Subject: Overhead painting robot for our booths

We build paint booths for foundries that finish die castings, and sell them through dealers. We need a six-axis robot arm that carries an automatic spray gun, hung from an overhead pedestal. We plan on 150 a year.

The pedestal has an upright steel face with four M16 threads on a 260 mm square, and two 10 mm dowels 190 mm apart on the lower row. The arm must work straight down and swing at least 120° to either side. The wrist centre must reach 1.1 m from the base axis. Stretched out, the arm must paint at 1.5 m/s and return to a taught point within 1 mm.

Payload is 4 kg, gun included, with its centre of mass up to 200 mm in front of the tool flange and 50 mm to the side. The flange is ISO 9409-1-31.5-4-M5. The last 250 mm before the wrist centre, with the wrist straight and hoses and gun left out, must pass a 180 mm opening in a casting.

The booth is full of solvent mist and is classed as zone 1. Compressed air is available. Our cabinet stands outside and gives 220 V three-phase, with 2.8 kW for the arm. If power fails, the arm must stay where it is.

The gun and its paint regulator need five 8 mm hoses at up to 0.6 MPa: paint, atomising, fan and trigger air, and pilot air for the regulator. The regulator rides on the arm.

Dealers install with a chain hoist and two fitters, so keep the arm under 100 kg and give them somewhere to lift it.

We have a machine shop, a sheet-metal and welding shop and a paint line, and buy castings, forgings, mouldings, gears, heat treatment and drive parts from the usual suppliers.

**Design reasoning**

**What the arm has to hold**

1. **Gravity at full stretch sets the drives.** I estimate 24 kg for the shoulder, 14 for the upper arm, 16 for the elbow and 8 for forearm and wrist. With 4 kg of payload, J1 sees 9.81 × (24 × 0.10 + 14 × 0.43 + 16 × 0.70 + 8 × 1.14 + 4 × 1.58) = about 345 N m. The same sum gives 250 N m at J2 and 72 N m at J3. With the wrist bent square, the payload lies 112 + 200 = 312 mm from J5, so J4 and J5 see about 13 N m. J6 sees 4 × 9.81 × 0.05 = 2 N m.

2. **The first axis lies level, square to the pedestal face.** One joint then makes the whole swing from side to side. A vertical first axis would be free of gravity, but an upright face would need an angle bracket to carry it, and the swing would fall to J2. The price is that J1 needs as strong a drive as J2, so both use the same one.

3. **Link lengths.** J2 lies 168 mm off J1, the upper arm is 520 mm, and the wrist centre is √(575² + 100²) = 584 mm from J3. The reach is 168 + 520 + 584 = 1,272 mm.

**Keeping sparks away from solvent**

4. **All six motors sit in one purged space.** Base, shoulder, upper arm and elbow join through hollow joints. Six separately flameproof motors would each need a heavy case and an outside cable. Air enters the elbow through an 8 mm tube and flows back to a relief valve on the base box. The links hold about 55 l, so 60 l/min for 5 minutes gives 300 l, more than five volumes. A switch then watches for 50 Pa.

5. **The main motors stand beside their axes.** A motor on the axis would block the way for cables and air. Off axis, the 21 mm harness passes a 36 mm bore at J1 and J2, and 26 mm at J3. At J1 the cable of J2's motor runs beside it.

**Drives**

6. **J1 to J3 use a spur pair and a hollow cycloidal reducer.** Its own bearing carries the link.
   - J1, J2: 1 kW, 3.18 N m, 72/24 × 51 = 153:1. 486 N m before losses, rated 410; peak 1,000.
   - J3: 400 W, 1.27 N m, 66/24 × 44 = 121:1. 154 N m before losses, rated 125.
   
   At peak, J1 has about 655 N m left over gravity. On some 31 kg m², the rotor left out, that gives 21 rad/s², or full speed in 0.1 s.

7. **The wrist motors sit in the elbow.** In the forearm, two 108 mm motors would take live parts and purge air across J4. Instead, an 18 mm tube and a 10 mm shaft run one inside the other through the 88 mm forearm. Mitre gears and toothed belts take them into the wrist's cheeks.

8. **Strain wave reducers come last at J4 and J5.** They divide the play of every gear before them. J6 has one more mitre pair after its reducer, so that pair is lapped.
   - J4: 200 W, about 80:1, rated 35 N m against 13.
   - J5: 100 W, about 79:1, rated 18 N m against 13.
   - J6: 100 W, about 52:1, rated 11 N m against 2.

   The 90 mm reducers leave 3 mm of wall in the 96 mm cheeks.

9. **Every motor has a spring-applied brake.** At J1, 4 N m × 153 = 612 N m holds the 345.

10. **Hard stops.** J1 to J3 each have a dowelled steel post and a dog with TPU buffers, met 3° past the software limit. J4 to J6 have software limits only.

**Links**

11. **The large links are welded aluminium.** Castings would need patterns and draft, and their bearing seats would still be machined. At 150 a year, cut, rolled and turned pieces need no such tooling. The seats of reducer and motor adapter are cut in one clamping; in the welded collars this follows welding, so distortion does not reach the gear mesh.

12. **The upper arm is a 135 × 76 × 4 mm box.** Its weakest section is at the hatch, where gravity can bend it across the 76 mm depth. There, 177 N m × 45.8 mm / 1.16 × 10⁶ mm⁴ = 7 MPa. Corners and welds will see several times that, so their fatigue life has to be worked out before release.

13. **The foot is a 310 mm wide plate, 19 mm thick at its bolts after skimming.** With the arm stretched along J1, about 600 N m tips it over its lower edge. The two upper bolts share 600 / 0.285 m, about 1.1 kN each.

**Hoses and cables**

14. **Paint and gun air stay outside.** A leak then cannot fill the purged space, and a hose can be changed without opening a joint. A three-turn spiral, 150 mm across, holds about 1.4 m of each hose. Ties on the drum and elbow take the pull off the fittings.

15. **The cabinet's cables plug in inside the base box.** The encoder cells sit under the same lid. The purge switches have their own socket.

**Making**

- 5052 sheet and plate: laser cut, then folded or rolled where needed.
- 6061 rings, hubs, housings and wrist parts: turned or milled.
- Spur gears: 16MnCr5, hobbed, case-hardened, bores ground.
- Shafts, stops and tool flange: C45, turned or milled.
- Bought: servos, reducers, mitre gears, belts, bearings, seals, connector, purge fittings, excess-flow valves, regulator and gun.

**Assembly and service**

1. Weld the links, finish their seats, then paint with fits masked.
2. Build the J1 drive on its flange and screw it into the drum.
3. Add the shoulder; lower the J2 motor through the top window; fit the reducer from the side.
4. Screw on the upper arm.
5. Build elbow, forearm and nested shafts on the bench, then join them to the arm.
6. Build the wrist cartridges on the bench, fit them, tension the belts and add the wrist.
7. Draw in and tie the harness, close the covers, fit the lid, then regulator, gun and hoses.

Two M12 eyebolt threads, on the J1 flange and the shoulder's tail, serve the hoist. Cells, connector and harness are reached through lid, covers, hatch and caps.

**Check against the brief**

- Mounting and tool flange: met. The foot has four 18 mm holes on a 260 mm square and two 10 mm dowel holes 190 mm apart on the lower row; the tool flange has four M5 threads on a 31.5 mm circle.
- Reach 1.1 m: met, 1.27 m.
- Straight down: met, J2 needs 90° and reaches 120°.
- Swing ±120°: met, ±150°.
- Payload 4 kg: met on rated torque at every axis. J1 has 410 N m for 345, or for about 370 if the arm weighs 88 kg; that sum is to be redone with weighed links. The main reducer ratings are typical of their class and need the chosen supplier's confirmation.
- Stroke 1.5 m/s: met with the arm stretched. At 115°/s the wrist moves at 2.6 m/s about J1 and 2.2 m/s about J2.
- Return within 1 mm: to be tested, once the play of the chosen drives is added up. I estimate that the J2 seat tilts 1.3 mrad under load, 1.4 mm at the wrist. It repeats with the same load, but harms paths programmed off line.
- 180 mm opening: met, 157 mm across the wrist's corners.
- Zone 1: to be tested and certified. Each start costs five minutes of purging, and the encoder cells stay live without it, behind fuses and resistors. This stays open: the cells' circuit, encoders included, must be proved intrinsically safe.
- 220 V, 2.8 kW: to be met by a cap in the controller, which is still to be provided; the draw with losses is to be measured. Motor ratings add up to 2.8 kW, but J1 and J2 together at peak torque and full speed would take 2 × 1,000 N m × 2.0 rad/s = 4 kW. The controller must therefore cap the arm's total draw, losses included, at 2.8 kW; it slows the motion and leaves the holding torque alone. Fast starts then take longer. The stroke at 1.5 m/s fits under the cap: against gravity it takes at most about 345 N m × 1.2 rad/s + 250 N m × 1.4 rad/s = 0.76 kW.
- Holding without power: met by calculation; brakes to be tested.
- Five hoses, regulator on the arm: met. The loops can snag, and they limit J6 to half a turn each way. Their path has yet to be tried in all poses, and needs a guide wherever it catches. A torn hose could whip or spray paint, so each of the five feeds gets an excess-flow valve outside the booth. The five valves aren't in the model yet; they are to be packed with the arm, and the fitters put them in; the closing flows are to be tested before release.
- Under 100 kg: met on estimate, 80 kg; adding up the pieces gives up to 88 kg. To be weighed. Lifting points: met, two M12 threads; DIN 580 allows 340 kg on each eyebolt, pulled straight.
- 150 a year: suits these processes; not costed.

One more trade-off: the nested shafts couple J4, J5 and J6. With its motor still, J6 would turn as far as J5 tilts. The controller corrects for this by moving the motors together, and the three cannot always run at full speed together.

design.py (build123d, millimetres) builds the pieces and their assembly, and ends with product, the parts list, where each made piece names the folder of its shop programs. Its other words: bodies: what moves as one, the first standing still; joins: how the copies of a body hold; joints: a tree, each at 0 in the pose drawn; couples: gears, screws, belts and cables; cables: drawn only; order: each copy with the way it comes from, and how far; show: about six seconds of the product at work; stands: false if it is held, hung or bolted down; mounted: what a wall, door or bench holds; yearly: how many are made in a year; spec: the ratings, loads, sizes and flows of such a product; drives: what moves each axis; tools: tool points with their payload. Part 1 of 5:

FILE: design.py
"""Six-axis spray-painting arm, bolted to the upright face of an overhead pedestal.

Every link has its own frame: z along the link, y sideways toward the black caps, x toward the inside of the bend.
"""
import math
from collections import defaultdict, namedtuple

from build123d import *


# ---------------------------------------------------------------- axes
J1_HEIGHT = 963.8  # above the gun's lowest point
J2_ALONG, J2_ACROSS = 520, 168
ARM_LENGTH = 520
FOREARM_ACROSS, FOREARM_ASIDE, FOREARM_LENGTH = 100, 23, 575
POSE = {"J1": 28, "J2": 31, "J3": 119, "J4": 71, "J5": -35, "J6": 0}
LIMITS = {"J1": (-150, 150), "J2": (-80, 120), "J3": (-30, 163), "J4": (-180, 180), "J5": (-110, 110), "J6": (-360, 360)}
# These are each axis's own ranges: the controller also keeps the wrist off the base and, with the gun's hoses on, J6 within half a turn each way
OVERRUN = 3  # from a software limit to its stop

UP, DOWN, FAR, NEAR, INWARD, OUTWARD = (0, 0, 1), (0, 0, -1), (0, 1, 0), (0, -1, 0), (1, 0, 0), (-1, 0, 0)
FAR_SIDE = Location(Plane((0, 0, 0), x_dir=UP, z_dir=FAR))
NEAR_SIDE = Location(Plane((0, 0, 0), x_dir=UP, z_dir=NEAR))
FLIP = Rot(180, 0, 0)
BASE = Location(Plane((0, 0, J1_HEIGHT), x_dir=DOWN, z_dir=NEAR))
SHOULDER = BASE * Rot(0, 0, POSE["J1"])
UPPER_ARM = SHOULDER * Pos(J2_ACROSS, 0, J2_ALONG) * Rot(0, POSE["J2"], 0)
ELBOW = UPPER_ARM * Pos(0, 0, ARM_LENGTH) * Rot(0, POSE["J3"], 0) * Pos(-FOREARM_ACROSS, FOREARM_ASIDE, 0)
FOREARM = ELBOW * Rot(0, 0, POSE["J4"])
WRIST = FOREARM * Pos(0, 0, FOREARM_LENGTH)
BLOCK = WRIST * Rot(0, POSE["J5"], 0)
TOOL = BLOCK * Rot(0, 0, POSE["J6"])

# ---------------------------------------------------------------- standards
PITCH = {3: 0.5, 4: 0.7, 5: 0.8, 6: 1, 8: 1.25, 10: 1.5, 12: 1.75, 16: 2}
CLEARANCE = {3: 3.4, 4: 4.5, 5: 5.5, 6: 6.6, 8: 9, 10: 11, 16: 18}
HEAD = {3: 5.5, 4: 7, 5: 8.5, 6: 10, 8: 13, 10: 16, 16: 24}  # ISO 4762
COUNTERBORE = {4: 7.5, 5: 9.5, 6: 11, 8: 14}
KEY_SEAT = {2: (1.2, 1), 3: (1.8, 1.4), 5: (3, 2.3), 6: (3.5, 2.8)}  # DIN 6885 width: depth in the shaft, in the hub
KEY_LENGTH = {2: 6, 3: 12, 5: 20, 6: 25}
END_WASHER = {3: (3.2, 9, 0.8), 5: (5.5, 18, 2), 6: (6.6, 22, 2)}  # ISO 7093 and ISO 7094
BEARINGS = {"688": (8, 16, 5), "608": (8, 22, 7), "6801": (12, 21, 5), "6802": (15, 24, 5), "6002": (15, 32, 9), "6803": (17, 26, 5), "6805": (25, 37, 7), "6812": (60, 78, 10)}
FIT, WIDE_FIT = 0.02, 0.06  # come off the radius of a spigot, and of one over 90 across
PRESS, JOURNAL_PRESS = 0.005, 0.003  # on the radius of a bearing's seat (M7), or else of its journal (k5); the other ring slides, so that nothing is pressed through the balls
SEATS = {name: (outside - 2 * PRESS, width) for name, (_, outside, width) in BEARINGS.items()}
WELD_GAP = 0.1  # butt and corner seams are dressed flush before painting; the fillet beads at drum and hubs stay, and aren't drawn
LEAD = 0.5  # lead-in chamfer
EDGE_BREAK = 0.3  # on cut edges that a hand meets: milled on large pieces, tumbled on small ones; it isn't drawn
SHORT, PAIR_SHORT = 0.2, 0.5  # a shaft ends this short of the hub that its end screw clamps; more behind two bearing rings, each of which may be 0.15 under its width
FLAT, D_FLAT = 0.5, 1  # depth of a shaft's flat under a set screw, and in a D bore
MARK = (3, 3)  # a pair of these holes stands in line across each joint at its zero, and takes the pins of the mastering gauge
EYE = (12, 21)  # thread for an eyebolt DIN 580 M12; one on each side of the hanging arm's centre of mass
GASKET_SHEET, GASKET = 3, 2  # closed-cell foam, free and squeezed
GASKET_RING, GASKET_HOLE = (4.3, 7, GASKET), 6.8  # sits tight in a gasket, and takes the force of its screw
COVER, COVER_HOLE = 2, 4.8
SPACER_LENGTH, SPACER_STUD = 8, 4  # hexagon spacer M3
# Flanges, caps and the covers without a foam gasket are bedded in liquid gasket, and all screws go in with thread lock; neither is drawn


def circle_of(count, radius, z=0, first=0, x=0):
    """Points evenly round a circle about z."""
    return [polar(radius, first + 360 * k / count, z, x) for k in range(count)]


def polar(radius, angle, z=0, x=0):
    return (x + radius * math.cos(math.radians(angle)), radius * math.sin(math.radians(angle)), z)


def level(points, z):
    return [(p[0], p[1], z) for p in points]


# A bent sheet: where its underside starts (x along it, z through it), its flats and (inner radius, angle) bends, its thickness.
Strip = namedtuple("Strip", "start runs t")
Gear = namedtuple("Gear", "module teeth")
BACKLASH = 0.06

# ---------------------------------------------------------------- motors and gearing
Servo = namedtuple("Servo", "frame length flange pilot circle screw shaft reach key end_screw rotor stack")
# From the largest motor down, the spring-applied brakes hold 4, 1.3, 1.3 and 0.32 N m.
SERVO_1000 = Servo(80, 150, 10, 70, 90, 6, 19, 35, 6, 6, 42, 56)
SERVO_400 = Servo(60, 119, 8, 50, 70, 5, 14, 30, 5, 5, 30, 42)
SERVO_200 = Servo(60, 100, 8, 50, 70, 5, 14, 30, 5, 5, 30, 22)
SERVO_100 = Servo(40, 108, 5, 30, 46, 4, 8, 25, 3, 0, 19, 28)
PILOT_HEIGHT, SHAFT_SHOULDER, PLUG = 2.5, 3, (18, 12, 24)

# A main axis, about z from the face on which its reducer's case seats. The output looks along +z, the motor stands on +x.
# The reducers' sizes, ratios and masses are those of their class, and of no one catalogue
Drive = namedtuple("Drive", "motor clock ratio pinion gear flange_r flange_t body_r spigot case_count case_r case_screw output_r output_z "
                   "output_circle output_screw floor tube_r collar_r seal input_r gear_bore gear_z gear_t gear_circle gear_screw web_r "
                   "seat_t seat_r adapter_t adapter_r room_r room_z pinion_room pinion_t adapter_screws stop_t stop_angle stop_screw pin pin_depth pin_circle")
LARGE = Drive(SERVO_1000, 0, 51, Gear(1.5, 24), Gear(1.5, 72), flange_r=95, flange_t=20, body_r=79, spigot=6, case_count=12, case_r=87, case_screw=30,
              output_r=65, output_z=58, output_circle=38, output_screw=10, floor=14, tube_r=20, collar_r=28, seal=(40, 52, 7), input_r=31,
              gear_bore=50, gear_z=-29, gear_t=15, gear_circle=32, gear_screw=5, web_r=45, seat_t=20, seat_r=60, adapter_t=42, adapter_r=77,
              room_r=57.5, room_z=-50, pinion_room=21, pinion_t=18, adapter_screws=circle_of(6, 70, first=30), stop_t=10, stop_angle=21, stop_screw=35,
              pin=8, pin_depth=10, pin_circle=52)
SMALL = Drive(SERVO_400, 25, 44, Gear(1.25, 24), Gear(1.25, 66), flange_r=73, flange_t=14, body_r=58, spigot=4.5, case_count=8, case_r=66, case_screw=25,
              output_r=46, output_z=46, output_circle=31, output_screw=8, floor=10, tube_r=15, collar_r=21, seal=(30, 40, 7), input_r=22,
              gear_bore=38, gear_z=-15.5, gear_t=12, gear_circle=25, gear_screw=4, web_r=33, seat_t=25, seat_r=46, adapter_t=20, adapter_r=57,
              room_r=43.5, room_z=-31, pinion_room=17.5, pinion_t=14, adapter_screws=[polar(51.5, a) for a in (70, 125, 180, 235, 290)], stop_t=11, stop_angle=29, stop_screw=30,
              pin=6, pin_depth=8, pin_circle=39.5)
REGISTER = 3  # depth of the spigots between the main pieces
# An O-ring under each cable tube's collar keeps the grease from the harness, and presses the collar on the link, which so turns the tube.
TUBE_CORD, TUBE_GROOVE = 2, (3, 1.5)  # its cord; its groove's width and depth
TUBE_RINGS = {f"{size} tube O-ring": (2 * (d.collar_r - TUBE_CORD), TUBE_CORD) for size, d in (("Large", LARGE), ("Small", SMALL))}
# A reducer is centred by its spigots, so the pins that clock it have diamond ends, which bear only round the axis: diameter, length, and length of that end.
DIAMOND_PINS = {f"{size} {place} pin": sizes for size, d in (("Large", LARGE), ("Small", SMALL))
                for place, sizes in (("case", (d.pin, d.flange_t + 2 * d.pin_depth, d.pin_depth)), ("output", (d.pin, 2 * d.pin, d.pin - 2)))}
DIAMOND_LAND, DIAMOND_ANGLE, PIN_PRESS = 1.5, 30, 0.01  # the other end is that much larger in radius, and is pressed home
STOP_AT = 180  # the stop block's angle from the motor
STOP_AIR, STOP_SUNK, DOG_SCREW = 1, 6, (6, 20)
# A stop is a dowelled steel post on the reducer's case, and a dowelled steel dog on the link with a polyurethane buffer at each end; all are sectors of one ring.
# Each buffer fills half of its channel, and so has room to swell: it takes the stretched arm at full speed (66, 45 and 16 J) in 44, 39 and 31% of its length.
# plate: the flange of a dog too narrow for its screws; step: how far the dog's seat stands back from the link's floor.
Stop = namedtuple("Stop", "drive inner outer post buffer buffer_w buffer_t screws_at plate step")
STOPS = {"J1": Stop(LARGE, 80, 105, post=8, buffer=18, buffer_w=20, buffer_t=20, screws_at=29, plate=9, step=12),
         "J2": Stop(LARGE, 80, 94.5, post=12, buffer=30, buffer_w=12, buffer_t=18, screws_at=25, plate=0, step=0),
         "J3": Stop(SMALL, 59, 78, post=14, buffer=24, buffer_w=16, buffer_t=12, screws_at=25, plate=0, step=0)}
GATE_TOP, GATE_COVER, GATE_T = -30, (66, 38), 3  # a large motor slides out sideways, its pinion through the adapter's gate
GATE_TONGUE = 4.8  # fills the gate up to the motor's seat, so that the motor's flange laps over it
GATE_SCREWS = [(x, 7, GATE_T) for x in (-27, 27)]
ADAPTER_BLEND = 11
ADAPTER_NECK_R, ADAPTER_NECK_CORNER, ADAPTER_PLAY = 75.5, 6, 0.5  # the small adapter stays inside this where it passes the elbow's plate, and the collar covers the hole
HARNESS_R, HARNESS_FOOT, HARNESS_WIDTH, HARNESS_TIE_Z, TIE_BAND = 10.5, 40, 26, 12, (4.8, 1.2)
HARNESS_BRACKET = Strip(Pos(-HARNESS_FOOT, 0, 0), (HARNESS_FOOT - HARNESS_R - 2 * COVER, (COVER, 90), 17), COVER)
HARNESS_SCREWS = [(7 - HARNESS_FOOT, y, COVER) for y in (-7, 7)]

# ---------------------------------------------------------------- base
FOOT, FOOT_T, FOOT_CORNER, FOOT_BOLTS = 310, 20, 25, 260
FOOT_HOLES = [(x * FOOT_BOLTS / 2, y * FOOT_BOLTS / 2, FOOT_T) for x in (-1, 1) for y in (-1, 1)]
FOOT_DOWELS = [(FOOT_BOLTS / 2, y, FOOT_T) for y in (-95, 95)]
FOOT_POCKET = (240, 14)
FOOT_SKIM = 1  # comes off the mounting face after welding
TONGUE_END, TONGUE_WIDTH = -210, 228
DRUM_R, DRUM_T, DRUM_TOP = 140, 5, 290
RING_T, RING_BORE, RING_SEAT, RING_STEP = 16, 120, 6, 3
RING_TOP = DRUM_TOP - LARGE.seat_t
RING_SCREWS = circle_of(10, 128, first=18)
SEAM = 0.1  # degrees left open for the weld of a rolled shell
DRUM = Strip(Rot(0, 0, 135) * Location(Plane((DRUM_R, 0, 0), x_dir=FAR, z_dir=OUTWARD)), ((DRUM_R - DRUM_T, 360 - SEAM),), DRUM_T)
DRUM_WINDOW = (25, 195, 25, 200)  # round the drum from its seam, and along it; the plug goes in through it, and the J1 motor comes out
BOX_HALF, BOX_TOP, BOX_END, BOX_T, BOX_BEND = 110, -256, 246, 4, 4
BOX_ROOT = -math.sqrt((DRUM_R + WELD_GAP) ** 2 - (BOX_HALF - BOX_T) ** 2)
BOX_SIDE = BOX_ROOT - BOX_TOP - BOX_BEND - BOX_T
BOX_WALL = Strip(Location(Plane((BOX_ROOT, BOX_HALF, 0), x_dir=OUTWARD, z_dir=NEAR)),
                 (BOX_SIDE, (BOX_BEND, 90), 2 * (BOX_HALF - BOX_BEND - BOX_T), (BOX_BEND, 90), BOX_SIDE), BOX_T)
# The lid and all on it, with z out of the box from the lid's inner face and x along J1
LID = Location(Plane((BOX_TOP - GASKET, 0, (FOOT_T + BOX_END) / 2), x_dir=UP, z_dir=OUTWARD))
LID_SIZE, LID_T, LID_WINDOW = (210, 200), 4, (174, 164)
LID_SCREWS = [(x * 96, y * 91, LID_T) for x in (-1, 0, 1) for y in (-1, 0, 1) if x or y]
# A size 24B panel housing on a plate across the drum. It is plugged inside the purged room: the cabinet's power and signal cables run straight
# from the entries of its hood through the lid's glands, and the lid slides up them to free the latches.
SOCKET_X, SOCKET_DEPTH, SOCKET_PLATE, SOCKET_CUTOUT = -55, 170, (-28, 41), (35, 108)
SOCKET = LID * Pos(SOCKET_X, 0, -SOCKET_DEPTH)
SOCKET_SCREWS = [(x * 16, y * 65, 0) for x in (-1, 1) for y in (-1, 1)]
SOCKET_SIZE, SOCKET_RIM, PLUG_HOOD, ENTRIES = (43, 120), 29, 76, (-30, 30)
SOCKET_ROOM, INSERT_HEIGHT, INSERT_PLAY = (35, 112), 12, 0.5
LATCH, LATCH_Y = (4, 24, 32), (-42, 42)
GLANDS, GLAND_THREAD, GLAND_HEX, GLAND_HEIGHT = [(SOCKET_X, y, LID_T) for y in ENTRIES], 32, 36, 30
BOARD_AT, BOARD_SIZE, BOARD_T = (45, 42), (70, 56), 1.6
BOARD_HOLES = [(x * (BOARD_SIZE[0] / 2 - 4.5), y * (BOARD_SIZE[1] / 2 - 4.5), 0) for x in (-1, 1) for y in (-1, 1)]
BOARD_CELL_PLUGS, BOARD_OUTLET, PIN_PITCH, BOARD_PLUG_TOP = [(4, 21), (17, 21)], (-22, 0), 2.5, 8.6  # JST XH headers
CELL_D, CELL_LENGTH, CELL_AT = 26, 50, (41, -30)
STRAP_T, STRAP_BEND, STRAP_FOOT, STRAP_WIDTH, STRAP_PAD = 1.5, 1.5, 16, 30, 46
STRAP_HALF, STRAP_LEG = CELL_D + STRAP_T + STRAP_BEND + STRAP_FOOT, CELL_D + GASKET - 2 * STRAP_BEND - STRAP_T
STRAP = Strip(Pos(-STRAP_HALF, 0, 0), (STRAP_FOOT, (STRAP_BEND, 90), STRAP_LEG, (STRAP_BEND, -90), 2 * (CELL_D - STRAP_BEND),
                                       (STRAP_BEND, -90), STRAP_LEG, (STRAP_BEND, 90), STRAP_FOOT), STRAP_T)
STRAP_SCREWS = [(x * (STRAP_HALF - 6), 0, STRAP_T) for x in (-1, 1)]
EARTH_STUD, EARTH_TERMINAL, BASE_EARTH = (-15, 22, LID_T), (4.3, 9, 1), (32, 0, 0)  # the base's stud is on the socket's plate
PURGE_INLET, PURGE_OUTLET, PURGE_SWITCH = (-12, 55, LID_T), (-18, -24, LID_T), (-12, -62, 0)
MONITOR_SOCKET, MONITOR_BACK = (30, -69, LID_T), 20  # M12, for the two intrinsically safe circuits alone
BONDING_STUD, BONDING_TERMINAL = (-100, FOOT / 2, FOOT_T / 2), (6.4, 12, 1)  # for the booth's bonding conductor, on the foot's far edge
UNION_THREAD, UNION_HEX, UNION_NUT_T = 16, 19, 5
# The bracket that takes the booth's five hoses, on the foot's far edge
HOSE_D, HOSE_PITCH, HOSE_BRACKET_T = 8, 26, 3
HOSE_BRACKET = Strip(Location(Plane((0, FOOT / 2, 2), x_dir=UP, z_dir=FAR)), (36, (4, 90), 36), HOSE_BRACKET_T)
HOSE_BRACKET_SCREWS = [(x, FOOT / 2 + HOSE_BRACKET_T, FOOT_T / 2) for x in (-40, 40)]
HOSE_Y = FOOT / 2 + 28
HOSE_UNIONS = [(HOSE_PITCH * k, HOSE_Y, 45) for k in range(-2, 3)]
HOSE_LUG_TIES, HOSE_LUG_RIM = (165, 190), 9  # a lug on the drum carries the hanging hoses, and keeps their pull off the unions
COIL_R, COIL_PITCH, COIL_TURNS, COIL_Z = 75, 30, 3, HOSE_LUG_TIES[1] + 15  # under the lug the PA12 hoses are heat-set to a recoil spiral

# ---------------------------------------------------------------- shoulder
NECK_R, NECK_T, NECK_LID_T, NECK_GAP = 112, 5, 6, 3
NOSE_R, TAIL_R, SLOPE, SLOPE_LENGTH, WALL = 107, 115, 18, 182, 5
SHOULDER_NEAR, SHOULDER_FAR = -168, 57
SHOULDER_FLOOR = J2_ALONG - NOSE_R
TAIL_X = J2_ACROSS - SLOPE_LENGTH * math.cos(math.radians(SLOPE)) + (TAIL_R - NOSE_R) * math.sin(math.radians(SLOPE))
TAIL_Z = J2_ALONG - SLOPE_LENGTH * math.sin(math.radians(SLOPE)) - (TAIL_R - NOSE_R) * math.cos(math.radians(SLOPE))
WRAP = Strip(Pos(TAIL_X - TAIL_R, 0, SHOULDER_FLOOR), (J2_ACROSS - TAIL_X + TAIL_R, (NOSE_R - WALL, 180 + SLOPE), SLOPE_LENGTH,
                                                       (TAIL_R - WALL, 90 - SLOPE), TAIL_Z - SHOULDER_FLOOR - WALL - WELD_GAP), WALL)
SLOPE_START = WRAP.runs[0] + NOSE_R * math.radians(180 + SLOPE)
NECK = Strip(Rot(0, 0, 90) * Location(Plane((NECK_R, 0, 0), x_dir=FAR, z_dir=OUTWARD)), ((NECK_R - NECK_T, 360 - SEAM),), NECK_T)
THROAT_R, THROAT_FAR = 60, 46  # the way from the neck into the housing
NECK_DISH, NECK_EARTH = (68, 78), (0, -53, LARGE.output_z + LARGE.floor)  # the neck's plate steps up between these radii, over the stop
# The top window is no larger than the J2 motor and its adapter need. A frame under it and a rib across the floor take the arm's twist
WINDOW_NOSE, WINDOW_TAIL, WINDOW_NEAR, WINDOW_FAR = -12, 201, -154, 43.5  # down the slope from the nose, and sideways
TOP_WINDOW = {(WINDOW_NOSE, WINDOW_FAR): 10, (WINDOW_NOSE, -32): 30, (90, WINDOW_NEAR): 25, (WINDOW_TAIL, WINDOW_NEAR): 20, (WINDOW_TAIL, WINDOW_FAR): 20}  # corner: its radius
STIFFENER_T, WINDOW_FRAME_END, WINDOW_FRAME_CORNER, WINDOW_FRAME_GAP = 10, 225, (70, -90), 34  # the frame's slanted edge, and where its far rail ends short of the collar
RIB_X, RIB_HEIGHTS, RIB_KNEE = 61, (30, 18), -40
TOP_COVER, TAIL_COVER, COVER_Y = (-28, 163), (164, 213), (-165, 55)
TOP_SCREWS, TAIL_SCREWS, COVER_SCREW_Y = (-18, 148), (172, 204), (-158.5, 49)
J2_SEAT, COLLAR_R, COLLAR_END, COLLAR_STEP, COLLAR_BLEND = 62, 102, 108, 97, 4
J2_MOTOR_AT = -90 - SLOPE
LIFTING_BOSS, BOSS_R, BOSS_SPIGOT_R, BOSS_LENGTH = (TAIL_X - TAIL_R, 30, 440), 15, 10, 32

# ---------------------------------------------------------------- upper arm
Hub = namedtuple("Hub", "drive seat r start skirt_r screws first window")
J3_SEAT = 119.5
J2_HUB = Hub(LARGE, J2_SEAT, 99, 111, 95.5, 8, 22.5, (165, 60, 40))  # window: its middle, width and height
J3_HUB = Hub(SMALL, J3_SEAT, 84, 103, 79.5, 6, 0, (188, 50, 21))
GROMMET_T, HARNESS_CLIPS, CLIP_FOOT = 1.5, (205, 291), (28, 3)  # keep the harness off the window's edges and the arm's walls
ARM_EARTH = (-60, 0, LARGE.output_z + LARGE.floor)  # on the J2 hub's floor
HUB_END, HUB_WALL, CAP_DEPTH, CAP_T, CAP_SCREW_IN = 208, 10, 28, 4, 5.5
CAP_PANEL, CAP_PANEL_DEPTH, CAP_PANEL_TURN = 120, 0.6, 22.5
ARM_WIDTH, ARM_DEPTH, ARM_WALL, ARM_CORNER, ARM_MIDDLE = 135, 76, 4, 6, 165
HATCH_AT, HATCH_SIZE, HATCH_WINDOW = 248, (160, 108), (120, 72)
HATCH_SCREWS = [(35 * i, 46 * j, 0) for i in range(-2, 3) for j in (-1, 0, 1) if j or abs(i) == 2]

# ---------------------------------------------------------------- elbow, about the forearm's axis
HOOD_R, PLATE_T, NOSE_T, FACET_BEND = 75, 6, 10, 9
FRAME_R = HOOD_R - COVER - GASKET
ELBOW_REAR, ELBOW_NOSE = -148, 150
FACETS = [(120, ELBOW_REAR), (168, -106), (168, 15), (82, ELBOW_NOSE)]
REAR_SHORT, REAR_RIM = 1, 8  # the rear frame stays clear of its cover's bend
RAIL, HOOD_EDGE, HOOD_NOTCH, HOOD_RELIEF = (0, 25), 30, 83, 0.3
HOOD = Strip(Location(Plane((HOOD_EDGE, HOOD_R, 0), x_dir=OUTWARD, z_dir=NEAR)), (HOOD_EDGE, (HOOD_R - COVER, 180), FACETS[1][0]), COVER)
ELBOW_GASKET = Strip(HOOD.start * Pos(0, 0, COVER), (HOOD_EDGE, (HOOD_R - COVER - GASKET_SHEET, 180), FACETS[1][0]), GASKET_SHEET)
HOOD_LIP_SPAN, HOOD_LIP_FLAT, HOOD_LIP_AT, HOOD_LIP_Y = (14, 150), 17, (25, 82, 139), -60  # along the front facet; the lip holds the hood's long edge down on its gasket
# The cuff closes the frame behind the nose plate, which is so welded all round; its horns run out along the side plates
CUFF = Strip(Location(Plane((RAIL[0], FRAME_R, 0), x_dir=OUTWARD, z_dir=NEAR)), ((FRAME_R - PLATE_T, 180),), PLATE_T)
CUFF_BACK, CUFF_HORN, CUFF_TIP, CUFF_KNEE = 95, 40, -3, -36
HOOD_ROW = [(15, -121 + 78 * k) for k in range(4)]
HOOD_LUGS, TEST_PORT = [(150, -100), (74, -60)], (132, -39)  # the port takes a gauge for the purge air; its screw only plugs it
REAR_T, LIP, LIP_BEND, LIP_SCREW_AT, LIP_SCREW_Y = 3, 22, 4, 13, (-48, 0, 48)
HOOK_T, HOOK_LAP, HOOK_HEIGHT, HOOKS_AT, HOOK_SLIDE = 3, 5, 15, (-55, 0, 55), 13  # their ramps draw the rear cover's free end onto its gasket
J3_COLLAR_R, J3_MOTOR_AT = 78, 180 - SMALL.clock
J3_COLLAR_T = J3_SEAT - FOREARM_ASIDE - FRAME_R  # the adapter's seat is sunk in its back
ADAPTER_STEP = -J3_COLLAR_T - PLATE_T - 0.5
COLLAR_END_U, FOREARM_COLLAR_R, COLLAR_SPIGOT_R, COLLAR_SPIGOT_U = 225, 53, 42.5, 136
COLLAR_SCREWS = circle_of(6, 48.5, first=30)
FOREARM_R, FOREARM_WALL, SPINDLE_BORE = 44, 4, 44
TUBE_START = 245  # where the tube is welded to its spindle
FLANGE_U, FLANGE_T, FLANGE_CORNER = 448, 10, 10
FOREARM_SEAL = (65, 80, 8)
ELBOW_EARTH, ELBOW_INNER_EARTH = polar(63.5, 110, ELBOW_NOSE), (62, -46, ELBOW_NOSE - NOSE_T)
# The wrist's drives. Each ends in a strain wave reducer at its joint, which divides the play of all gears before it by 25 to 50.
NOSE_BACK = ELBOW_NOSE - NOSE_T
FRONT_BEARING = COLLAR_END_U - 20
FOREARM_SLEEVE = (60.2, 65, FRONT_BEARING - NOSE_BACK - BEARINGS["6812"][2])  # faced to suit the collar, it sets the pair's light preload and takes the hub's screws past the balls
SPINDLE_END = NOSE_BACK + PAIR_SHORT  # the hub bears on the inner ring alone, and two dowels carry its torque
ROLL_RATIO, ROLL_HUB_U, ROLL_HUB_SCREWS, ROLL_BORE = 50, 132, circle_of(8, 26), 20
ROLL_PINS, ROLL_PIN, ROLL_PIN_SUNK = circle_of(2, 26, first=22.5), (4, 12), 5
CUP_U, CUP_BOSS, CUP_R, CUP_SCREWS = ROLL_HUB_U + 1.5, (20, 6), 31.3, circle_of(8, 15, first=22.5)  # strain wave set size 25, cup type
SPLINE_U, SPLINE_SCREWS = (97, 107), circle_of(12, 37.5, first=15)
ROLL_WAVE_U, ROLL_WAVE_BORE, ROLL_WAVE_SCREWS = (99, 107), 24, circle_of(4, 17)
ROLL_BEARINGS = (75, 84)
HOUSING_R, HOUSING_BACK, HOUSING_SCREWS, HOUSING_SUNK = 55, 78, circle_of(6, 48.5), 10
CASE_BACK, CASE_R, CASE_SUNK = 24, 59, 5
CASE_ROOM = ((62, 58), (52, 37), (22, 30))  # diameter, and the station of its floor
CASE_SCREWS = [polar(48.5, a) for a in (75, 165, 195, 285)]
WristDrive = namedtuple("WristDrive", "motor at plug_turn pinion gear teeth_u shims")
WRIST_DRIVES = {"J4": WristDrive(SERVO_200, 0, 0, Gear(1.25, 27), Gear(1.25, 43), 60, 0),
                "J5": WristDrive(SERVO_100, 120, -90, Gear(1, 24), Gear(1, 47), 46, 1),
                "J6": WristDrive(SERVO_100, -125, -90, Gear(1, 20), Gear(1, 41), 38, 2)}
GEAR_T, GEAR_HUB, PINION_T, PINION_SET_SCREW = 7, 7, 8, 4
FLOAT = 1  # the rear bearings of the nested shafts slide in H7 seats as the forearm warms
MIDDLE_TUBE, INNER_SHAFT_D, JOURNAL, SHIM = (18, 12), 10, 8, (8.1, 10, 0.5)
BRACKET_T, BRACKET_BEND, BRACKET_WIDTH, BRACKET_ROOT, BRACKET_REACH, BRACKET_LEG = 4, 4, 30, -55, -125, 73
VALVE_BRACKET = Strip(Location(Plane((BRACKET_ROOT, 0, ELBOW_NOSE), x_dir=OUTWARD, z_dir=UP)),
                      (BRACKET_ROOT - BRACKET_REACH - BRACKET_BEND - BRACKET_T, (BRACKET_BEND, 90), BRACKET_LEG), BRACKET_T)
BRACKET_SCREWS = [(-61.5, y, ELBOW_NOSE + BRACKET_T) for y in (-8, 8)]
VALVE = Location(Plane((BRACKET_REACH, -20, 212), x_dir=UP, z_dir=OUTWARD))
VALVE_SCREWS = [(BRACKET_REACH + BRACKET_T, 0, u) for u in (202, 222)]
VALVE_R, VALVE_BODY, BONNET_FLANGE = 32, 16, 8
BONNET_SCREWS = circle_of(6, 27, VALVE_BODY + BONNET_FLANGE, 30)
TIE_X, TIE_ROOT, TIE_FACE, TIE_U, TIE_R, TIE_LEAN = 20, 55, 88, 180, 13, 30  # the bracket under the hoses' tie
TIE_BRACKET = Strip(Location(Plane((TIE_X, TIE_ROOT, ELBOW_NOSE), x_dir=FAR, z_dir=UP)), (TIE_FACE - TIE_ROOT - BRACKET_BEND - BRACKET_T, (BRACKET_BEND, 90), 41), BRACKET_T)
HOSE_TIE = Pos(TIE_X, TIE_FACE + TIE_R, TIE_U) * Rot(0, 90 - TIE_LEAN, 0) * Rot(0, 0, 90)
TIE_SCREWS = [(TIE_X + x, 62, ELBOW_NOSE + BRACKET_T) for x in (-8, 8)]

# ---------------------------------------------------------------- wrist, about its centre
WRIST_HALF, WRIST_R, SIDE_PLATE_T, NOTCH_HALF, NOTCH_ROOT = 62, 48, 8, 26, -37
WRIST_ROOT = FLANGE_U + FLANGE_T - FOREARM_LENGTH
CHEEK = WRIST_HALF - SIDE_PLATE_T
FOREARM_EARTH = (18, WRIST_HALF, FLANGE_U + FLANGE_T / 2)
WRIST_SCREWS = [(x * 36, y * 46, 0) for x in (-1, 1) for y in (-1, 1)]
PLATE_SCREWS = [(z, x * 40.5, 0) for z in (-38, -92) for x in (-1, 1)]
PLATE_ROW = [(z, 0, 0) for z in (-112, -49, -19, 19)]  # the first goes into the cheek, the others into spacers
ROOT_PLUGS = [(-WRIST_R, y, -108) for y in (-22, 22)]
CHEEK_PLUGS = [(-WRIST_R, y, 0) for y in (-41, 41)]  # over the grease holes of the cross roller bearings
BLOCK_HALF, BLOCK_SIDE = 23, 25
STEM_R, STEM_PLATE, STEM_CONE, STEM_END = 14, 36, 45, 99
STEM_SCREWS = [(x * 17.5, y * 19.5, STEM_PLATE) for x in (-1, 1) for y in (-1, 1)]
DISC_R, DISC_Z, TOOL_FACE = 30, (101, 109), 112
TOOL_SCREWS, TOOL_PIN = circle_of(4, 15.75, TOOL_FACE, 45), [(15.75, 0, TOOL_FACE)]  # ISO 9409-1-31.5-4-M5
# Inside the wrist. The two cheeks are alike: cross shaft, toothed belt, and a flat strain wave unit size 20 with its own cross roller bearing.
UNIT_RATIO = {"J5": 81, "J6": 51}  # the circular spline is the output of gears of 80 and 50
UNIT_R, UNIT_Y, UNIT_SCREWS = 45, (33, 50), circle_of(8, 42)
OUTPUT_Y, OUTPUT_R, OUTPUT_REGISTER, OUTPUT_SCREWS = 32, 34.5, 27, circle_of(8, 30.5, first=22.5)
WAVE_Y, WAVE_R, WAVE_BORE, WAVE_SCREWS = (34, 40), 25, 20, circle_of(4, 13, first=45)
WAVE_FLANGE, CHEEK_SEAL = (17, 3), (70, 78, 5)
BELT_FLOOR, BELT_ROOM, INPUT_BOSS = 52, (138, 58, 24), (23, 43.5)
INPUT_LIP, SNAP_RING, SNAP_GROOVE, SNAP_GAP = 1, (14, 16.8, 1), 1.1, 4  # the wave shaft's locating bearing lies between the cover's lip and a snap ring without lugs
CROSS_AXIS, CARTRIDGE_R, CARTRIDGE_Y, CARTRIDGE_FLANGE, CARTRIDGE_SCREWS = -80, 19, (27, 51), (28.5, 4), circle_of(3, 24.3, first=60)
CARTRIDGE_SLEEVE = (8.2, 12, CARTRIDGE_Y[1] - CARTRIDGE_Y[0] - 2 * BEARINGS["608"][2])
BELT_Y, BELT_T, PULLEY_TOP = (52.5, 58.5), 1.2, 59.5
PULLEY_R = {teeth: round(3 * teeth / 2 / math.pi - 0.38, 2) for teeth in (20, 40)}  # HTD 3M; the teeth of belt and pulleys aren't drawn
PULLEY_SEAT = 56.5  # both pulleys have a D bore, and an end screw sunk to here
# The idler's bush is turned about its screw to tension the belt: the belt's path goes from 251.4 to 253.6.
IDLER_SCREW, IDLER_THROW, IDLER_BEARING, IDLER_RIM, IDLER_FLATS = (-50, 21, 0), 3, "6801", 14.5, 13
IDLER = (IDLER_SCREW[0] + IDLER_THROW, IDLER_SCREW[1], 0)
BEVEL_ROOM, BEVEL_ROOM_END, WRIST_SPIGOT = (66, 68, 11), -58, (44, 2.3)
# The middle tube's locating bearing stands a little proud of the forearm's flange, and a ring clamps it there.
RETAINER, RETAINER_U, RETAINER_SCREWS = (23.6, 48, 4), FLANGE_U + FLANGE_T + WRIST_SPIGOT[1] + SHORT, circle_of(3, 18.5)
# Mitre gears: their face, their play, and their seat from the pair's apex. Each pair is set with the shim behind it.
Mitre = namedtuple("Mitre", "module teeth face play seat")
LARGE_MITRE, SMALL_MITRE = Mitre(1, 36, 6, 0.12, (14.5, 24)), Mitre(1, 20, 4, 0.12, (8, 17))
BLOCK_MITRE = Mitre(2, 18, 8, 0.03, (14, 20.5))  # lapped in pairs, as they come after the reducer
BLOCK_HEX, BLOCK_SHIM, BLOCK_BORE, BLOCK_FLOOR = 13, (15.1, 21, 0.5), 40, 11.5
TUBE_MITRE_SEAT, TUBE_MITRE_HUB, TUBE_MITRE_NECK, TUBE_MITRE_SCREW = (23.5, 34.5), 13, (11, 30), 27  # its neck passes through the retainer
TRUNNION_BOSS, TRUNNION_PILOT, TRUNNION_CIRCLE = 22, 18, 14.5
TRUNNION_SCREWS, TRUNNION_PIN = [polar(TRUNNION_CIRCLE, a) for a in (72, 144, 216, 288)], [polar(TRUNNION_CIRCLE, 180)]
NECK_RING, NECK_GROOVE = (37, 1.5), (37.6, 22, 2)  # the O-ring on the J6 output shaft; its groove's diameter, station and width

# ---------------------------------------------------------------- gun mount
POST_FLANGE, POST_R, POST_FLAT, POST_END = (22, 6), 8, 5, 160
BAR_Z, BAR_WIDTH, BAR_T = (126, 280), 22, 15
BAR_SCREWS = [(0, POST_FLAT, z) for z in (135, 151)]
BAR_Y = -POST_FLAT - BAR_WIDTH / 2
CLAMP_X, CLAMP_WIDTH, CLAMP_T = (-8, 20), 24, 26
CLAMP_SCREWS = [(0, BAR_Y + y, BAR_Z[1] + CLAMP_T) for y in (-5.5, 5.5)]
PIN_X, PIN_Z, PIN_D, PIN_LENGTH = 11, 293, 10, 70
PIN_COLLAR, PIN_FLAT = 13, 7  # the collar spaces the gun; each set screw stands in a sunk flat, which aims it and keeps it on
GUN_Y, GUN_R, GUN_TILT = 24, 15, 60
GUN = Pos(PIN_X, GUN_Y, PIN_Z) * Rot(0, GUN_TILT, 0)
GUN_PIN = Pos(PIN_X, 0, PIN_Z) * FAR_SIDE
GUN_NOZZLE = 62
GUN_PORTS = {"atomising": ((30, 0, -14), INWARD), "fan": ((30, 0, 0), INWARD), "trigger": ((30, 0, 14), INWARD), "paint": (polar(30, 45, -14), polar(1, 45))}
GUN_KNOBS = [(polar(GUN_R + 12, angle, 16), polar(1, angle)) for angle in (90, 180)]  # they throttle the atomising and the fan air
GUN_SCREW, GUN_EARTH = [(-GUN_R, 0, 0)], (-13, 0, -20)


# ---------------------------------------------------------------- mastering holes: (point, outward direction) on each piece
def radial(radius, angle, z):
    return polar(radius, angle, z), polar(1, angle)


MARKS = {"J1 flange": radial(DRUM_R, 0, -10), "Neck": radial(NECK_R, 0, 8), "J2 collar": radial(COLLAR_R, 180 - J2_MOTOR_AT, 40), "J2 hub": radial(J2_HUB.r, 180, 62),
         "J3 collar": radial(J3_COLLAR_R, -J3_MOTOR_AT, -8), "J3 hub": radial(J3_HUB.r, 0, -8), "Forearm collar": radial(FOREARM_COLLAR_R, 90, 210), "Forearm spindle": radial(FOREARM_R, 90, 232),
         "Wrist body": radial(WRIST_R, 180, -50), "Stem": radial(BLOCK_HALF, 180, 30), "Tool flange": radial(DISC_R, 180, 105)}
BASE_EYE = radial(DRUM_R, 180, -10)


# ================================================================ features
def turned(*corners):
    """Half a section to revolve about z, from corners (r, z) or (r, z, chamfer)."""
    points = []
    for k, corner in enumerate(corners):
        here = Vector(*corner[:2])
        neighbours = (corners[k - 1], corners[(k + 1) % len(corners)])
        points += [here + (Vector(*n[:2]) - here).normalized() * corner[2] for n in neighbours] if len(corner) == 3 else [here]
    return Face(Wire.make_polygon([(p.X, 0, p.Y) for p in points]))


def drilled(d, depth):
    """A plain hole below z = 0, to cut with."""
    return Solid.revolve(turned((0, 0), (d / 2, 0), (d / 2, -depth), (0, -depth)), 360, Axis.Z)


def tapped(size, engaged):
    """A blind thread for a screw that goes in so far, with the tap's lead and the drill's point."""
    depth, core = math.ceil(engaged + 1.6 * PITCH[size]), (size - PITCH[size]) / 2
    end = depth + 2 * PITCH[size]
    return Solid.revolve(turned((0, 0), (size / 2, 0), (size / 2, -depth), (core, -depth), (core, -end), (0, -end - core * math.tan(math.radians(20)))), 360, Axis.Z)


def reamed(d, depth):
    """A blind dowel hole."""
    core = d / 2 - 0.1
    return Solid.revolve(turned((0, 0), (d / 2, 0), (d / 2, -depth), (core, -depth), (core, -depth - 1), (0, -depth - 1 - core * math.tan(math.radians(20)))), 360, Axis.Z)


def counterbored(size, sunk, depth):
    hole, bore = CLEARANCE[size] / 2, COUNTERBORE[size] / 2
    return Solid.revolve(turned((0, 0), (bore, 0), (bore, -sunk), (hole, -sunk), (hole, -depth), (0, -depth)), 360, Axis.Z)


def countersunk(size, depth):
    hole, rim = CLEARANCE[size] / 2, 1.12 * size
    return Solid.revolve(turned((0, 0), (rim, 0), (hole, hole - rim), (hole, -depth), (0, -depth)), 360, Axis.Z)


def bored(*steps):
    """A stepped seat below z = 0, from steps (d, depth); the first has a lead-in."""
    corners, top = [(0, 0), (steps[0][0] / 2 + LEAD, 0)], LEAD
    for d, depth in steps:
        corners += [(d / 2, -top), (d / 2, -depth)]
        top = depth
    return Solid.revolve(turned(*corners, (0, -top)), 360, Axis.Z)


def toward(point, way):
    return Location(Plane(point, z_dir=way))


def cut(hole, points, way=UP):
    """Cuts that hole at each point of a face that looks along way."""
    with Locations(*[toward(p, way) for p in points]):
        add(hole, mode=Mode.SUBTRACT)


def moved(place, points):
    return [tuple((place * Pos(*p)).position) for p in points]


def pointing(place, way=UP):
    return tuple((place * Pos(*way)).position - place.position)


def hub_keyway(bore, width, z0, z1):
    """DIN 6885 keyway on +x."""
    with Locations((0, 0, z0)):
        Box(bore / 2 + KEY_SEAT[width][1], width, z1 - z0, align=(Align.MIN, Align.CENTER, Align.MIN), mode=Mode.SUBTRACT)


def key_place(d, width, z):
    """The floor of a DIN 6885 keyway on a shaft's +x side."""
    return Plane((d / 2 - KEY_SEAT[width][0], 0, z), x_dir=UP, z_dir=INWARD)


def blind_keyway(bore, width, z0, z1):
    """The same, milled from one end of a hub that has a bearing's seat in the other."""
    with BuildSketch(Plane.XY.offset(z0)) as slot:
        SlotCenterPoint((bore / 2, 0), (bore / 2 + KEY_SEAT[width][1], 0), width)
    extrude(slot.sketch, z1 - z0, mode=Mode.SUBTRACT)


def shaft_keyway(d, width, z, length=0):
    with BuildSketch(key_place(d, width, z)) as slot:
        SlotOverall(length or KEY_LENGTH[width], width)
    extrude(slot.sketch, width, mode=Mode.SUBTRACT)


def shaft_flat(d, z0, z1, depth=FLAT, turn=0):
    """A flat on a shaft's +x side."""
    with Locations(Rot(0, 0, turn) * Pos(d / 2 - depth, 0, z0)):
        Box(depth + 0.1, d, z1 - z0, align=(Align.MIN, Align.CENTER, Align.MIN), mode=Mode.SUBTRACT)


def d_bore(z0, z1):
    """The bore for a journal with a flat on +x."""
    with BuildSketch(Plane.XY.offset(z0)) as bore:
        Circle(JOURNAL / 2)
        with Locations((JOURNAL / 2 - D_FLAT, 0)):
            Rectangle(JOURNAL, JOURNAL, align=(Align.MIN, Align.CENTER), mode=Mode.SUBTRACT)
    extrude(bore.sketch, z1 - z0, mode=Mode.SUBTRACT)


def hex_flats(z0, z1):
    """The hexagon that drives a mitre gear of the block."""
    with BuildSketch(Plane.XY.offset(z0)) as waste:
        Circle(BLOCK_HEX)
        RegularPolygon(BLOCK_HEX / 2 - 0.01, 6, major_radius=False, mode=Mode.SUBTRACT)
    extrude(waste.sketch, z1 - z0, mode=Mode.SUBTRACT)


def mark(piece):
    point, way = MARKS[piece]
    cut(drilled(*MARK), [point], way)


def sector(inner, outer, half, z0, z1):
    """Adds a piece of a ring, that angle to each side of +x."""
    revolve(turned((inner, z0), (outer, z0), (outer, z1), (inner, z1)).rotate(Axis.Z, -half), Axis.Z, 2 * half)


def pitch_r(gear):
    return gear.module * gear.teeth / 2


def tip_r(gear):
    return pitch_r(gear) + gear.module


def half_tooth(module, teeth, r, thinned=BACKLASH):
    """Half the angle of a 20 degree involute tooth at radius r, in degrees."""
    pitch = module * teeth / 2
    involute = lambda radius: math.tan(a := math.acos(min(1, pitch * math.cos(math.radians(20)) / radius))) - a
    return math.degrees(math.pi / 2 / teeth - thinned / 2 / pitch + involute(pitch) - involute(r))


def toothed(gear, z):
    """A spur gear's outline at height z, with a tooth on +x."""
    m, n = gear
    radii = (pitch_r(gear) - 0.85 * m, pitch_r(gear), tip_r(gear))
    edges = []
    for k in range(n):
        left, right, following = ([polar(r, 360 * j / n + side * half_tooth(m, n, r), z) for r in radii] for j, side in ((k, -1), (k, 1), (k + 1, -1)))
        edges += [Edge.make_three_point_arc(*left), Edge.make_line(left[2], right[2]), Edge.make_three_point_arc(*right[::-1]),
                  Edge.make_three_point_arc(right[0], polar(pitch_r(gear) - 1.25 * m, 360 * (k + 0.5) / n, z), following[0])]
    return Face(Wire(edges))


def run_length(strip, run):
    return run if not isinstance(run, tuple) else (run[0] + strip.t * (run[1] > 0)) * math.radians(abs(run[1]))


def station(strip, s):
    """The place on a bent sheet's underside, s from its start."""
    place = strip.start
    for run in strip.runs:
        go = min(s, run_length(strip, run))
        if isinstance(run, tuple):
            radius = run[0] + strip.t if run[1] > 0 else -run[0]
            place = place * Pos(0, 0, radius) * Rot(0, -math.degrees(go / radius), 0) * Pos(0, 0, -radius)
        else:
            place = place * Pos(go, 0, 0)
        s -= go
    return place


def trace(strip, y, lift, start=0, end=math.inf):
    """The lines and arcs of a bent sheet, lift above its underside."""
    edges, s = [], 0
    for run in strip.runs:
        a, b = max(s, start), min(s + run_length(strip, run), end)
        if b - a > 1e-6:
            first, middle, last = [(station(strip, v) * Pos(0, y, lift)).position for v in (a, (a + b) / 2, b)]
            edges.append(Edge.make_three_point_arc(first, middle, last) if isinstance(run, tuple) else Edge.make_line(first, last))
        s += run_length(strip, run)
    return edges


def bent(strip, y0, y1, start=0, end=math.inf, mode=Mode.ADD):
    """Adds a bent sheet from y0 to y1, or cuts a window through it."""
    past = 0.5 * (mode == Mode.SUBTRACT)
    under, over = trace(strip, y0, -past, start, end), trace(strip, y0, strip.t + past, start, end)
    section = Face(Wire([*under, *over, Edge.make_line(under[0] @ 0, over[0] @ 0), Edge.make_line(under[-1] @ 1, over[-1] @ 1)]))
    extrude(section, y1 - y0, dir=pointing(strip.start, FAR), mode=mode)


def bent_within(strip, y0, y1, prism, start=0, end=math.inf, mode=Mode.ADD):
    """Adds, or cuts, as much of a bent sheet as has its underside in that prism; its edges stand square to the sheet."""
    past = 0.5 * (mode == Mode.SUBTRACT)
    for edge, opposite in zip(trace(strip, y0, -past, start, end), trace(strip, y0, strip.t, start, end)):
        skin = Face.extrude(edge, Vector(pointing(strip.start, FAR)) * (y1 - y0))
        through = math.copysign(strip.t + 2 * past, skin.normal_at(edge @ 0.5).dot(opposite @ 0.5 - edge @ 0.5))
        add([Solid.thicken(face, through) for face in skin.intersect(prism).faces()], mode=mode)


# ================================================================ the drives of J1, J2 and J3
def motor_x(drive):
    return pitch_r(drive.pinion) + pitch_r(drive.gear)


def motor_place(drive):
    return Pos(motor_x(drive), 0, -drive.seat_t - drive.adapter_t) * Rot(0, 0, drive.clock)


def flange_holes(unit, z=0, clock=0):
    return circle_of(4, unit.circle / 2, z, 45 + clock)


def case_holes(drive, z=0):
    return circle_of(drive.case_count, drive.case_r, z, 180 / drive.case_count)


def output_holes(drive, z):
    return circle_of(8, drive.output_circle, z, 22.5)


def adapter_back(drive):
    """The adapter's back face, z outward."""
    return Pos(0, 0, -drive.seat_t - drive.adapter_t) * FLIP


def grease_ports(drive):
    """On the adapter's back: one for the nipple, one for the plug that lets air and old grease out."""
    return [polar(drive.room_r - 11, a) for a in (120, 240)]


GATE = Location(Plane((motor_x(LARGE) + LARGE.motor.frame / 2, 0, GATE_COVER[1] / 2 - LARGE.seat_t - LARGE.adapter_t), x_dir=FAR, z_dir=INWARD))


def stop_middle(axis):
    return (STOPS[axis].inner + STOPS[axis].outer) / 2


def dog_heights(axis):
    """The dog's tip, the top of its buffers' room, and its seat."""
    stop = STOPS[axis]
    seat = stop.drive.output_z - REGISTER + stop.step
    return stop.drive.flange_t + stop.drive.stop_t + STOP_AIR, seat - stop.plate, seat


def dog_angles(axis):
    """The dog's middle on the floor that is screwed to the reducer's output, and half its angle."""
    stop, (motor, way) = STOPS[axis], {"J1": (0, 1), "J2": (J2_MOTOR_AT, 1), "J3": (J3_MOTOR_AT, -1)}[axis]
    low, high = sorted(way * limit for limit in LIMITS[axis])
    return motor + STOP_AT + 180 - (low + high) / 2, 180 - (high - low) / 2 - OVERRUN - stop.buffer - stop.post / 2


def dog_holes(axis, z, middle=0):
    """A dog's dowel and its two screws."""
    pin, *screws = [polar(stop_middle(axis), middle + side * STOPS[axis].screws_at, z) for side in (0, -1, 1)]
    return [pin], screws


def stop_pin(drive, z=0):
    return [polar(drive.case_r, STOP_AT, z)]


def output_pin(drive):
    return [(drive.pin_circle, 0, drive.output_z)]


def seat_holes(drive):
    """The threads and dowel for the reducer's case, and the adapter's holes, in the piece that carries both."""
    cut(tapped(6, 11), case_holes(drive))
    cut(reamed(drive.pin, drive.pin_depth + 0.5), stop_pin(drive))
    if drive is LARGE:
        cut(counterbored(6, 6.5, drive.seat_t), level(drive.adapter_screws, -drive.spigot))
    else:
        cut(tapped(5, 10), level(drive.adapter_screws, -drive.seat_t), DOWN)

def output_face(drive, axis):
    """The register, cable way, screw holes, dowel and dog's holes of a floor that is screwed to a reducer's output."""
    z = drive.output_z
    cut(bored((2 * drive.output_r, REGISTER)), [(0, 0, z - REGISTER)], DOWN)
    cut(bored((2 * drive.tube_r - 2, drive.floor)), [(0, 0, z + drive.floor)])
    cut(drilled(CLEARANCE[drive.output_screw], drive.floor), output_holes(drive, z + drive.floor))
    cut(reamed(drive.pin, drive.pin - 1), output_pin(drive), DOWN)
    pin, screws = dog_holes(axis, dog_heights(axis)[2], dog_angles(axis)[0])
    cut(reamed(drive.pin, drive.pin_depth + 1), pin, DOWN)
    cut(tapped(DOG_SCREW[0], 11) if drive is LARGE else drilled(DOG_SCREW[0], drive.floor + REGISTER), screws, DOWN)


def adapter_outline(drive, z):
    with BuildSketch(Plane.XY.offset(z)) as outline:
        Circle(drive.adapter_r)
        with Locations((motor_x(drive), 0)):
            RectangleRounded(drive.motor.frame, drive.motor.frame, 7, rotation=drive.clock)
        fillet([v for v in outline.vertices() if v.X > 0 and abs(math.hypot(v.X, v.Y) - drive.adapter_r) < 1e-4], ADAPTER_BLEND)
    return outline.sketch


def adapter_neck(z, grow=0):
    """The small adapter's outline where it passes the elbow's plate."""
    frame, on_circle = SMALL.motor.frame + 2 * grow, lambda r: [v for v in outline.vertices() if v.X > 0 and abs(v.Y) > 1 and abs(math.hypot(v.X, v.Y) - r - grow) < 1e-4]
    with BuildSketch(Plane.XY.offset(z)) as outline:
        Circle(SMALL.adapter_r + grow)
        with Locations(polar(frame / 2, SMALL.clock, x=motor_x(SMALL))):
            RectangleRounded(2 * frame, frame, 7 + grow, rotation=SMALL.clock)
        Circle(ADAPTER_NECK_R + grow, mode=Mode.INTERSECT)
        fillet(on_circle(SMALL.adapter_r), ADAPTER_BLEND - grow)
        fillet(on_circle(ADAPTER_NECK_R), ADAPTER_NECK_CORNER + grow)
    return outline.sketch


def make_motor_adapter(drive):
    face, back = -drive.seat_t, -drive.seat_t - drive.adapter_t
    with BuildPart() as part:
        extrude(adapter_outline(drive, back), drive.adapter_t if drive is LARGE else ADAPTER_STEP - back)
        if drive is SMALL:
            extrude(adapter_neck(ADAPTER_STEP), face - ADAPTER_STEP, dir=UP)
        revolve(turned((0, face), (drive.seat_r - WIDE_FIT, face), (drive.seat_r - WIDE_FIT, face + REGISTER, LEAD), (0, face + REGISTER)), Axis.Z)
        cut(drilled(2 * drive.room_r, face + REGISTER - drive.room_z), [(0, 0, face + REGISTER)])
        cut(bored(drive.seal[1:], (2 * drive.tube_r + 2, drive.adapter_t)), [(0, 0, drive.room_z)])
        cut(bored((drive.motor.pilot, PILOT_HEIGHT + 1), (2 * drive.pinion_room, drive.adapter_t + REGISTER)), [(motor_x(drive), 0, back)], DOWN)
        cut(tapped(drive.motor.screw, drive.motor.flange), moved(motor_place(drive), flange_holes(drive.motor)), DOWN)
        cut(tapped(6, 12.5) if drive is LARGE else drilled(CLEARANCE[5], drive.adapter_t), level(drive.adapter_screws, face))
        cut(drilled(6, drive.room_z - back), moved(adapter_back(drive), grease_ports(drive)), DOWN)
        cut(tapped(4, 6), moved(adapter_back(drive), level(HARNESS_SCREWS, 0)), DOWN)
        if drive is LARGE:
            with Locations((motor_x(drive), 0, back)):
                Box(drive.motor.frame, 2 * drive.pinion_room, GATE_TOP - back, align=(Align.MIN, Align.CENTER, Align.MIN), mode=Mode.SUBTRACT)
            cut(tapped(4, 7), moved(GATE, level(GATE_SCREWS, 0)), INWARD)
    return part.part


def make_gate_cover():
    with BuildPart() as part:
        with BuildSketch():
            RectangleRounded(*GATE_COVER, 2)
        extrude(amount=GATE_T)
        with BuildSketch():
            with Locations((0, -GATE_COVER[1] / 2)):
                Rectangle(2 * LARGE.pinion_room - 0.2, GATE_TOP + LARGE.seat_t + LARGE.adapter_t - 0.1, align=(Align.CENTER, Align.MIN))
        extrude(amount=-GATE_TONGUE)
        cut(countersunk(4, GATE_T), GATE_SCREWS)
    return part.part


def make_harness_bracket():
    with BuildPart() as part:
        bent(HARNESS_BRACKET, -HARNESS_WIDTH / 2, HARNESS_WIDTH / 2)
        with Locations(*[(-HARNESS_R, side * HARNESS_WIDTH / 2, HARNESS_TIE_Z) for side in (-1, 1)]):
            Box(4 * COVER, HARNESS_WIDTH - 2 * HARNESS_R, TIE_BAND[0] + 1.2, mode=Mode.SUBTRACT)
        cut(drilled(CLEARANCE[4], COVER), HARNESS_SCREWS)
    return part.part


def pinion_hub(gear):
    return math.floor(pitch_r(gear) - 1.25 * gear.module - 0.8)


def make_pinion(gear, motor, length, width):
    """Hub from z = 0, teeth at the far end. The motor's end screw holds it, or else a set screw."""
    hub, sunk = pinion_hub(gear), length - pinion_length(motor)
    with BuildPart() as part:
        extrude(toothed(gear, length - width), width)
        revolve(turned((0, 0), (hub, 0, LEAD), (hub, length - width), (0, length - width)), Axis.Z)
        cut(bored((motor.shaft, length)), [(0, 0, 0)], DOWN)
        if not motor.end_screw:
            cut(drilled(3, hub), [(-hub, 0, PINION_SET_SCREW)], OUTWARD)
        elif sunk:
            cut(drilled(motor.shaft + 6, sunk), [(0, 0, length)])
        hub_keyway(motor.shaft, motor.key, 0, length)
    return part.part


def key_z(motor):
    return (SHAFT_SHOULDER + motor.reach) / 2


def pinion_length(motor):
    return motor.reach + 0.5 - SHAFT_SHOULDER


def make_motor_pinion(drive):
    return make_pinion(drive.pinion, drive.motor, pinion_length(drive.motor), drive.pinion_t)


def make_centre_gear(drive):
    back = drive.gear_z - drive.gear_t
    with BuildPart() as part:
        extrude(toothed(drive.gear, back), drive.gear_t)
        cut(bored((drive.gear_bore, drive.gear_t)), [(0, 0, drive.gear_z)])
        cut(drilled(2 * drive.web_r, drive.gear_t - 8), [(0, 0, back)], DOWN)
        cut(drilled(CLEARANCE[drive.gear_screw], drive.gear_t), circle_of(6, drive.gear_circle, drive.gear_z))
    return part.part


def make_cable_tube(drive):
    r, top, end = drive.tube_r, drive.output_z, drive.room_z - drive.seal[2] - 3
    rim, step, under, seat = drive.collar_r - 0.2, drive.collar_r - TUBE_GROOVE[0], top - REGISTER + SHORT, top - REGISTER + TUBE_GROOVE[1]
    with BuildPart() as part:
        revolve(turned((r - 2, end, LEAD), (r, end, 1), (r, under), (step, under), (step, seat), (rim, seat), (rim, top), (r - 2, top, 1)), Axis.Z)
    return part.part


def make_stop_block(axis):
    stop, d = STOPS[axis], STOPS[axis].drive
    foot = d.flange_t + d.stop_t
    with BuildPart() as part:
        sector(stop.inner, stop.outer, d.stop_angle, d.flange_t, foot)
        sector(stop.inner, stop.outer, stop.post / 2, foot, dog_heights(axis)[1] - STOP_AIR)
        cut(counterbored(6, STOP_SUNK, d.stop_t), [polar(d.case_r, side * 180 / d.case_count, foot) for side in (-1, 1)])
        cut(reamed(d.pin, d.pin_depth), [(d.case_r, 0, d.flange_t)], DOWN)
    return part.part


def make_dog(axis):
    stop, (tip, top, seat) = STOPS[axis], dog_heights(axis)
    with BuildPart() as part:
        sector(stop.inner, stop.outer, dog_angles(axis)[1], tip, top)
        if stop.plate:
            sector(stop.inner, stop.outer, stop.screws_at + 7, top, seat)
            cut(countersunk(DOG_SCREW[0], stop.plate), dog_holes(axis, top)[1], DOWN)
        else:
            cut(counterbored(DOG_SCREW[0], seat - tip - DOG_SCREW[1] / 2, seat - tip), dog_holes(axis, tip)[1], DOWN)
        cut(reamed(stop.drive.pin, stop.drive.pin_depth + 1), dog_holes(axis, seat)[0])
    return part.part


def make_buffer(axis):
    stop = STOPS[axis]
    with BuildPart() as part:
        sector(stop_middle(axis) - stop.buffer_w / 2, stop_middle(axis) + stop.buffer_w / 2, stop.buffer / 2, -stop.buffer_t / 2, stop.buffer_t / 2)
    return part.part


def make_pad(length, width, t):
    with BuildPart() as part:
        with BuildSketch():
            RectangleRounded(length, width, 1)
        extrude(amount=t)
    return part.part


# ================================================================ base
def make_foot_plate():
    with BuildPart() as part:
        with BuildSketch(Plane.XY.offset(FOOT_SKIM)):
            RectangleRounded(FOOT, FOOT, FOOT_CORNER)
            RectangleRounded(-TONGUE_END, TONGUE_WIDTH, 6, align=(Align.MAX, Align.CENTER))
        extrude(amount=FOOT_T - FOOT_SKIM)
        cut(drilled(CLEARANCE[16], FOOT_T), FOOT_HOLES)
        cut(drilled(10, FOOT_T), FOOT_DOWELS)
        cut(drilled(*FOOT_POCKET), [(0, 0, FOOT_T)])
        cut(tapped(5, 9), [(x, FOOT / 2, z) for x, _, z in HOSE_BRACKET_SCREWS], FAR)
        cut(tapped(6, 9), [BONDING_STUD], FAR)
    return part.part


def make_drum():
    with BuildPart() as part:
        bent(DRUM, FOOT_T - RING_TOP + RING_T, 0)
        bent(DRUM, -DRUM_WINDOW[3], -DRUM_WINDOW[2], *DRUM_WINDOW[:2], mode=Mode.SUBTRACT)
    return part.part


def make_drum_ring():
    step = DRUM_R - DRUM_T - WELD_GAP
    with BuildPart() as part:
        revolve(turned((RING_BORE, 0, LEAD), (DRUM_R, 0, LEAD), (DRUM_R, -RING_T), (step, -RING_T), (step, -RING_T - RING_STEP, 1),
                       (RING_BORE + 1, -RING_T - RING_STEP), (RING_BORE + 1, -RING_SEAT), (RING_BORE, -RING_SEAT)), Axis.Z)
        cut(drilled(8, RING_T + RING_STEP), RING_SCREWS)
    return part.part


def make_j1_flange():
    t, d = LARGE.seat_t, LARGE
    with BuildPart() as part:
        revolve(turned((d.body_r, 0, LEAD), (DRUM_R, 0, 1.5), (DRUM_R, -t, LEAD), (RING_BORE - WIDE_FIT, -t), (RING_BORE - WIDE_FIT, -t - REGISTER, LEAD), (RING_BORE - 2.5, -t - REGISTER),
                       (RING_BORE - 2.5, -t), (d.seat_r, -t, LEAD), (d.seat_r, -d.spigot), (d.body_r, -d.spigot)), Axis.Z)
        seat_holes(d)
        cut(counterbored(8, 8, t), RING_SCREWS)
        cut(tapped(*EYE), BASE_EYE[:1], BASE_EYE[1])
        mark("J1 flange")
    return part.part


def make_box_wall():
    with BuildPart() as part:
        bent(BOX_WALL, -BOX_END, -FOOT_T)
        with BuildSketch(Plane(LID)):
            RectangleRounded(*LID_WINDOW, 8)
        extrude(amount=-GASKET - BOX_T, mode=Mode.SUBTRACT)
        cut(drilled(4, BOX_T), moved(LID, level(LID_SCREWS, -GASKET)), OUTWARD)
    return part.part
